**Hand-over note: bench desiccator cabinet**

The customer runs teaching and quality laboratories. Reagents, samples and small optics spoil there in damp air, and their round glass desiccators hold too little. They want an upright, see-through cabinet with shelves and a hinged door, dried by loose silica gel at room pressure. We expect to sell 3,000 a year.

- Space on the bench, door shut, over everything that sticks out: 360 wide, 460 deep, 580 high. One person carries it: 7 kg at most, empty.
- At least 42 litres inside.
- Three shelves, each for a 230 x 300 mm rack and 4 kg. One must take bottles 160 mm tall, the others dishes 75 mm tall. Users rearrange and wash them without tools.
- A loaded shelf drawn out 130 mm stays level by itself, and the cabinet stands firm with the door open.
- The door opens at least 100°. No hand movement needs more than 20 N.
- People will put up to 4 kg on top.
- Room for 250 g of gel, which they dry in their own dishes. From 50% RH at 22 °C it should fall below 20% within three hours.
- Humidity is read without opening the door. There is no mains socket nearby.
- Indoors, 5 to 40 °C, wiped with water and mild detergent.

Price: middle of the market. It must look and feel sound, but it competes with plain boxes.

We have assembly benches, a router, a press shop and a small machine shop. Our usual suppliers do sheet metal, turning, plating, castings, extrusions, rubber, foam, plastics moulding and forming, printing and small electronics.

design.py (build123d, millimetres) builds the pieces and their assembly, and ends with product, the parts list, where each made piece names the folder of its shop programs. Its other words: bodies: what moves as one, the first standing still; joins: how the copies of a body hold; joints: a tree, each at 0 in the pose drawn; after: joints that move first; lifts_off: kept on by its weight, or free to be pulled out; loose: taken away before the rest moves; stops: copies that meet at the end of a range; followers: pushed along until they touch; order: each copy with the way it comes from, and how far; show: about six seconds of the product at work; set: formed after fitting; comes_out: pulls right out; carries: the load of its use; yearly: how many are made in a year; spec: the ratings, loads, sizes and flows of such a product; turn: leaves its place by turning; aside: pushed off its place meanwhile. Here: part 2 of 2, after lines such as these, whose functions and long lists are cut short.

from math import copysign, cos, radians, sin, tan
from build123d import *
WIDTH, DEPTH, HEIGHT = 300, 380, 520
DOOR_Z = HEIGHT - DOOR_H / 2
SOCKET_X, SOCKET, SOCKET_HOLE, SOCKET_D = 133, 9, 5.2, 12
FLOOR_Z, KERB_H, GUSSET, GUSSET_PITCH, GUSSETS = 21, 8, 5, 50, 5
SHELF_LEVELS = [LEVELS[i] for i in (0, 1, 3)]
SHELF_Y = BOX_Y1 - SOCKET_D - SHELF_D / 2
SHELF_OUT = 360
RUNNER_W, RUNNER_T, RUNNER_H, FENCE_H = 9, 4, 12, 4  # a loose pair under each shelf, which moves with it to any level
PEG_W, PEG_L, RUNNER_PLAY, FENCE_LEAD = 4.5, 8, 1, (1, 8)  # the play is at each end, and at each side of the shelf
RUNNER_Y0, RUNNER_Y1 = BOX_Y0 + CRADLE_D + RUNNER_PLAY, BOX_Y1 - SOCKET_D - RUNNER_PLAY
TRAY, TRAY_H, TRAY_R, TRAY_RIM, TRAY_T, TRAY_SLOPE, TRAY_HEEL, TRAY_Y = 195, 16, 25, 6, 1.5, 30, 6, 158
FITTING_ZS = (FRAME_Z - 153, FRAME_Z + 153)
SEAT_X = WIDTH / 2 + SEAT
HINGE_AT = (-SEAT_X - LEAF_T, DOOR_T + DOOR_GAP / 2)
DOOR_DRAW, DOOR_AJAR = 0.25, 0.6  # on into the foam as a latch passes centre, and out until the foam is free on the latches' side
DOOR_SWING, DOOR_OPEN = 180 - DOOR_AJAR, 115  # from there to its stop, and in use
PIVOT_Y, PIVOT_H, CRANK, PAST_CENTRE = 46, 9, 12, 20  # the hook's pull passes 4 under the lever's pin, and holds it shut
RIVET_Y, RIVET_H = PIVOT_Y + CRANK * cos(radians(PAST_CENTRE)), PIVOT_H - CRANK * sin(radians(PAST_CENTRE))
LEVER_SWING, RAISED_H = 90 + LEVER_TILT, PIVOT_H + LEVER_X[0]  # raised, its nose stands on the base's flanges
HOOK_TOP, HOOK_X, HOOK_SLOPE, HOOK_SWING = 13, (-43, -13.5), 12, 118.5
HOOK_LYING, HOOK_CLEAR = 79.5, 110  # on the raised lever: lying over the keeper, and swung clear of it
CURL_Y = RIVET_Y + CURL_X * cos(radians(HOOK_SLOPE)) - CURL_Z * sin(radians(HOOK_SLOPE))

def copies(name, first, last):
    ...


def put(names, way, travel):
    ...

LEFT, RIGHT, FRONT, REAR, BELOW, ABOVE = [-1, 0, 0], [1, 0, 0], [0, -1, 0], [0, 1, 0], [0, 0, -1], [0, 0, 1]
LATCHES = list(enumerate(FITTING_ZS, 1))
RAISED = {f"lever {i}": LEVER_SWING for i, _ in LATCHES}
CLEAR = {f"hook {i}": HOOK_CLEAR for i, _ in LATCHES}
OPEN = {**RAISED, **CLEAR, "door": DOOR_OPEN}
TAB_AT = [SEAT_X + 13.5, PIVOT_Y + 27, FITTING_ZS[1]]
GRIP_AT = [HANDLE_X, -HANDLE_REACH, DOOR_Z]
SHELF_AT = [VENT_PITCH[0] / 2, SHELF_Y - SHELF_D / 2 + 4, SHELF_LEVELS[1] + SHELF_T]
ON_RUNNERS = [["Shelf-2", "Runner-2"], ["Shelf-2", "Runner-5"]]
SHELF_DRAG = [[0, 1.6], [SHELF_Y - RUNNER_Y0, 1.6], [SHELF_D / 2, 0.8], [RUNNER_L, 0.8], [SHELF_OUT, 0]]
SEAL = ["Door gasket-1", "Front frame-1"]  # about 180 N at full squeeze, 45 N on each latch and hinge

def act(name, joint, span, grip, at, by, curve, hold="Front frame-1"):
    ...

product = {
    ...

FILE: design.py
    "joins": [
        *[[panel, frame, "glue"] for panel in ("Floor-1", "Side wall-1", "Side wall-2", "Top-1") for frame in ("Front frame-1", "Rear frame-1")],
        *[[wall, panel, "glue"] for wall in copies("Side wall", 1, 2) for panel in ("Floor-1", "Top-1")],
        ["Back-1", "Rear frame-1", "glue"], ["Window-1", "Door frame-1", "glue"], ["Door gasket-1", "Window-1", "glue"],
        ["Hygrometer-1", "Window-1", "snap"],
        # A bead of the clear sealant round the display makes the module's front airtight
        ["Hygrometer display-1", "Hygrometer-1", "glue"],
        ["Cell cover-1", "Hygrometer-1", "press"],  # it twists off
        *[[runner, frame, "rests"] for runner in copies("Runner", 1, 6) for frame in ("Front frame-1", "Rear frame-1")],
        *[[f"Lever pin-{i}", f"Latch lever-{i}", "stake"] for i, _ in LATCHES],
        # The inserts are pressed in hot, and hold by their knurls
        *[[insert, "Door frame-1", "press"] for insert in copies("Insert", 1, 8)],
        *[[insert, "Front frame-1", "press"] for insert in copies("Insert", 9, 16)],
    ],
    "joints": [
        *[{"name": f"lever {i}", "type": "hinge", "on": "cabinet", "moves": f"lever {i}", "at": [SEAT_X + PIVOT_H, PIVOT_Y, z],
           "axis": BELOW, "range": [0, LEVER_SWING]} for i, z in LATCHES],
        # 0 is the hook on the shut lever; on the raised one the door holds it at HOOK_LYING or more
        *[{"name": f"hook {i}", "type": "hinge", "on": f"lever {i}", "moves": f"hook {i}", "at": [SEAT_X + RIVET_H, RIVET_Y, z],
           "axis": ABOVE, "range": [0, HOOK_SWING], "after": {f"lever {i}": LEVER_SWING}} for i, z in LATCHES],
        # The pins are free in both leaves: the latches' draw turns them in the frame's, and the hand's swing in the door's
        {"name": "draw", "type": "hinge", "on": "cabinet", "moves": "hinge pins", "at": [*HINGE_AT, DOOR_Z], "axis": BELOW,
         "range": [-DOOR_DRAW, DOOR_AJAR]},
        {"name": "door", "type": "hinge", "on": "hinge pins", "moves": "door", "at": [*HINGE_AT, DOOR_Z], "axis": BELOW,
         "range": [0, DOOR_SWING], "after": {**RAISED, **CLEAR}},
        # A shelf slides on its runners up to the sockets; past half way out, the hand carries its front
        *[{"name": f"shelf {i}", "type": "slide", "on": "cabinet", "moves": f"shelf {i}", "at": [0, SHELF_Y, z], "axis": FRONT,
           "range": [0, SHELF_OUT], "after": OPEN, "comes_out": True, "lifts_off": True} for i, z in enumerate(SHELF_LEVELS, 1)],
        # Nothing guides the tray: the hand lifts it over the sill and draws it out level
        {"name": "tray", "type": "slide", "on": "cabinet", "moves": "tray", "at": [0, TRAY_Y, FLOOR_Z], "axis": [0, -1, 0.2],
         "range": [0, 620], "after": OPEN, "loose": True},
    ],
    "followers": [
        # The keeper's pull in its curl keeps a hook down on the door's side; while it is slack, a finger does
        *[{"joint": f"hook {i}", "between": [f"Latch hook-{i}", "Door frame-1", "Front frame-1"], "toward": -1} for i, _ in LATCHES],
        # The foam pushes the door out until a keeper bears in its hook
        *[{"joint": "draw", "between": [f"Keeper-{i}", f"Latch hook-{i}"], "toward": 1} for i, _ in LATCHES],
    ],
    "stops": [
        {"joint": "door", "at": DOOR_SWING, "between": ["Hinge leaf-1", "Hinge leaf-3"]},
        *[{"joint": f"lever {i}", "at": 0, "between": [f"Latch rivet-{i}", f"Latch base-{i}"]} for i, _ in LATCHES],
        *[{"joint": f"lever {i}", "at": LEVER_SWING, "between": [f"Latch lever-{i}", f"Latch base-{i}"]} for i, _ in LATCHES],
    ],
    "order": [
        {"put": ["Floor-1"]},
        {"group": "hood", "steps": [{"put": ["Top-1"]}, put(copies("Side wall", 1, 2), BELOW, 20)]}, put(["@hood"], ABOVE, 20),
        {"group": "front", "steps": [{"put": ["Front frame-1"]}, put(copies("Insert", 9, 12), LEFT, 20), put(copies("Insert", 13, 16), RIGHT, 20)]},
        put(["@front"], FRONT, 50), put(["Rear frame-1"], REAR, 50), put(["Back-1"], REAR, 20),
        put(copies("Foot bar", 1, 2), BELOW, 30),
        *[put(copies(name, 1, 4), BELOW, 30) for name in ("Bar screw", "Foot", "Foot washer", "Foot screw")],
        {"put": ["Tray-1"], "path": [[0, 0, 20], [0, -260, 0]]},
        # A runner's rear peg goes into its socket, and its front peg is lowered into the cradle
        *[{"put": [f"Runner-{i}"], "turn": {"at": [s * SOCKET_X, RUNNER_Y1 + PEG_L, z - RUNNER_T], "axis": [-1, 0, -0.1 * s], "angle": 3},
           "path": [[0, -PEG_L, 0], [-30 * s, 0, 0], [0, -SHELF_OUT, 0]]}
          for i, (s, z) in enumerate([(s, z) for s in (-1, 1) for z in SHELF_LEVELS], 1)],
        put(copies("Shelf", 1, 3), FRONT, SHELF_OUT),
        {"group": "door", "steps": [
            {"put": ["Door frame-1"]}, put(copies("Insert", 1, 4), LEFT, 20), put(copies("Insert", 5, 8), RIGHT, 20),
            put(["Handle-1"], FRONT, 20), put(copies("Handle washer", 1, 2), REAR, 40), put(copies("Handle screw", 1, 2), REAR, 40),
            put(copies("Keeper", 1, 2), RIGHT, 20), put(copies("Latch screw", 1, 4), RIGHT, 20),
            put(["Window-1"], REAR, 30), put(["Hygrometer seal-1"], FRONT, 30),
            put(["Hygrometer-1", "Hygrometer display-1"], FRONT, 40), put(["Cell-1"], REAR, 20), put(["Cell cover-1"], REAR, 20),
            put(["Door gasket-1"], REAR, 30)]},
        put(["@door"], FRONT, 40),
        *[step for i, _ in LATCHES for step in (
            {"group": f"hinge {i}", "steps": [{"put": [f"Hinge leaf-{i + 2}"]}, put([f"Hinge leaf-{i}"], FRONT, 20), put([f"Hinge pin-{i}"], ABOVE, 50)]},
            put([f"@hinge {i}"], LEFT, 20))],
        put(copies("Hinge screw", 1, 8), LEFT, 20),
        *[step for i, _ in LATCHES for step in (
            {"group": f"latch {i}", "steps": [
                {"put": [f"Latch base-{i}"]}, put([f"Latch lever-{i}"], RIGHT, 20), put([f"Lever pin-{i}"], ABOVE, 40),
                put([f"Latch hook-{i}"], RIGHT, 20), put([f"Latch rivet-{i}"], ABOVE, 40)]},
            {"put": [f"@latch {i}"], "path": [[0, -4, 0], [20, 0, 0]]},
            {**put(copies("Latch screw", 2 * i + 3, 2 * i + 4), RIGHT, 20),
             "aside": {f"{name}-{i}": [25, -30, 0] for name in ("Latch lever", "Lever pin", "Latch hook", "Latch rivet")}})],
    ],
    "show": [{"move": RAISED, "seconds": 0.7}, {"move": CLEAR, "seconds": 0.4}, {"move": OPEN, "seconds": 1.3},
             *[{"move": {**CLEAR, "shelf 2": out}, "seconds": 0.8} for out in (120, 0)], {"move": {**CLEAR, "door": 0}, "seconds": 1.3},
             {"move": dict.fromkeys(CLEAR, HOOK_LYING), "seconds": 0.4}, {"move": dict.fromkeys(RAISED, 0), "seconds": 0.7}],
    "carries": [{"on": [f"Shelf-{i}"], "newtons": 45} for i in (1, 2, 3)],
    "spec": {
        "size": [348, 438, HEIGHT], "grams": 6300, "range_c": [5, 40],
        "wetted": ["Shelf-1", "Tray-1"], "meets": ["water"],  # only when they are washed
        "acts": [
            act("lift latch lever", "lever 2", (0, LEVER_SWING), "Latch lever-2", TAB_AT, [SEAL, ["Latch hook-2", "Keeper-2"]],
                [[0, 7.3], [10, 5.5], [29, 0], [45, -4.4], [60, -6.3], [75, -4.4], [83, 0.1], [LEVER_SWING, 0.1]]),
            # The other hand holds the door against the foam while a hook is swung
            act("swing hook clear", "hook 2", (HOOK_LYING, HOOK_CLEAR), "Latch hook-2", [SEAT_X + 9, CURL_Y + 8, FITTING_ZS[1]],
                [["Latch hook-2", "Latch rivet-2"]], [[HOOK_LYING, 0.1], [HOOK_CLEAR, 0.1]], "Handle-1"),
            # Unlatched, the foam on the hinge side nudges the door ajar
            act("pull door open", "door", (0, DOOR_OPEN), "Handle-1", GRIP_AT, [SEAL, ["Hinge leaf-1", "Hinge pin-1"]],
                [[0, -11], [0.4, -5], [1.4, -2.5], [8, 0.2], [DOOR_OPEN, 0.2]]),
            act("draw tray", "tray", (0, 260), "Tray-1", [0, TRAY_Y - TRAY / 2, FLOOR_Z + TRAY_H], [["Tray-1", "Floor-1"]],
                [[0, 0.3], [260, 0.2]]),
            act("draw shelf", "shelf 2", (0, SHELF_OUT), "Shelf-2", SHELF_AT, ON_RUNNERS, SHELF_DRAG),
            act("push shelf home", "shelf 2", (SHELF_OUT, 0), "Shelf-2", SHELF_AT, ON_RUNNERS, SHELF_DRAG[::-1]),
            act("push door shut", "door", (DOOR_OPEN, 0), "Handle-1", GRIP_AT, [SEAL, ["Hinge leaf-1", "Hinge pin-1"]],
                [[DOOR_OPEN, 0.2], [8, 0.2], [1.4, 4.5], [0.4, 9], [0, 17]]),
            act("lay hook on keeper", "hook 2", (HOOK_CLEAR, HOOK_LYING), "Latch hook-2", [SEAT_X + 9, CURL_Y + 8, FITTING_ZS[1]],
                [["Latch hook-2", "Latch rivet-2"]], [[HOOK_CLEAR, 0.1], [HOOK_LYING, 0.1]], "Handle-1"),
            act("fold latch lever", "lever 2", (LEVER_SWING, 0), "Latch lever-2", TAB_AT, [SEAL, ["Latch hook-2", "Keeper-2"]],
                [[LEVER_SWING, 0.1], [83, 0.1], [75, 5], [60, 7.7], [40, 5.1], [23, 0], [0, -5.6]]),
        ],
    },
}
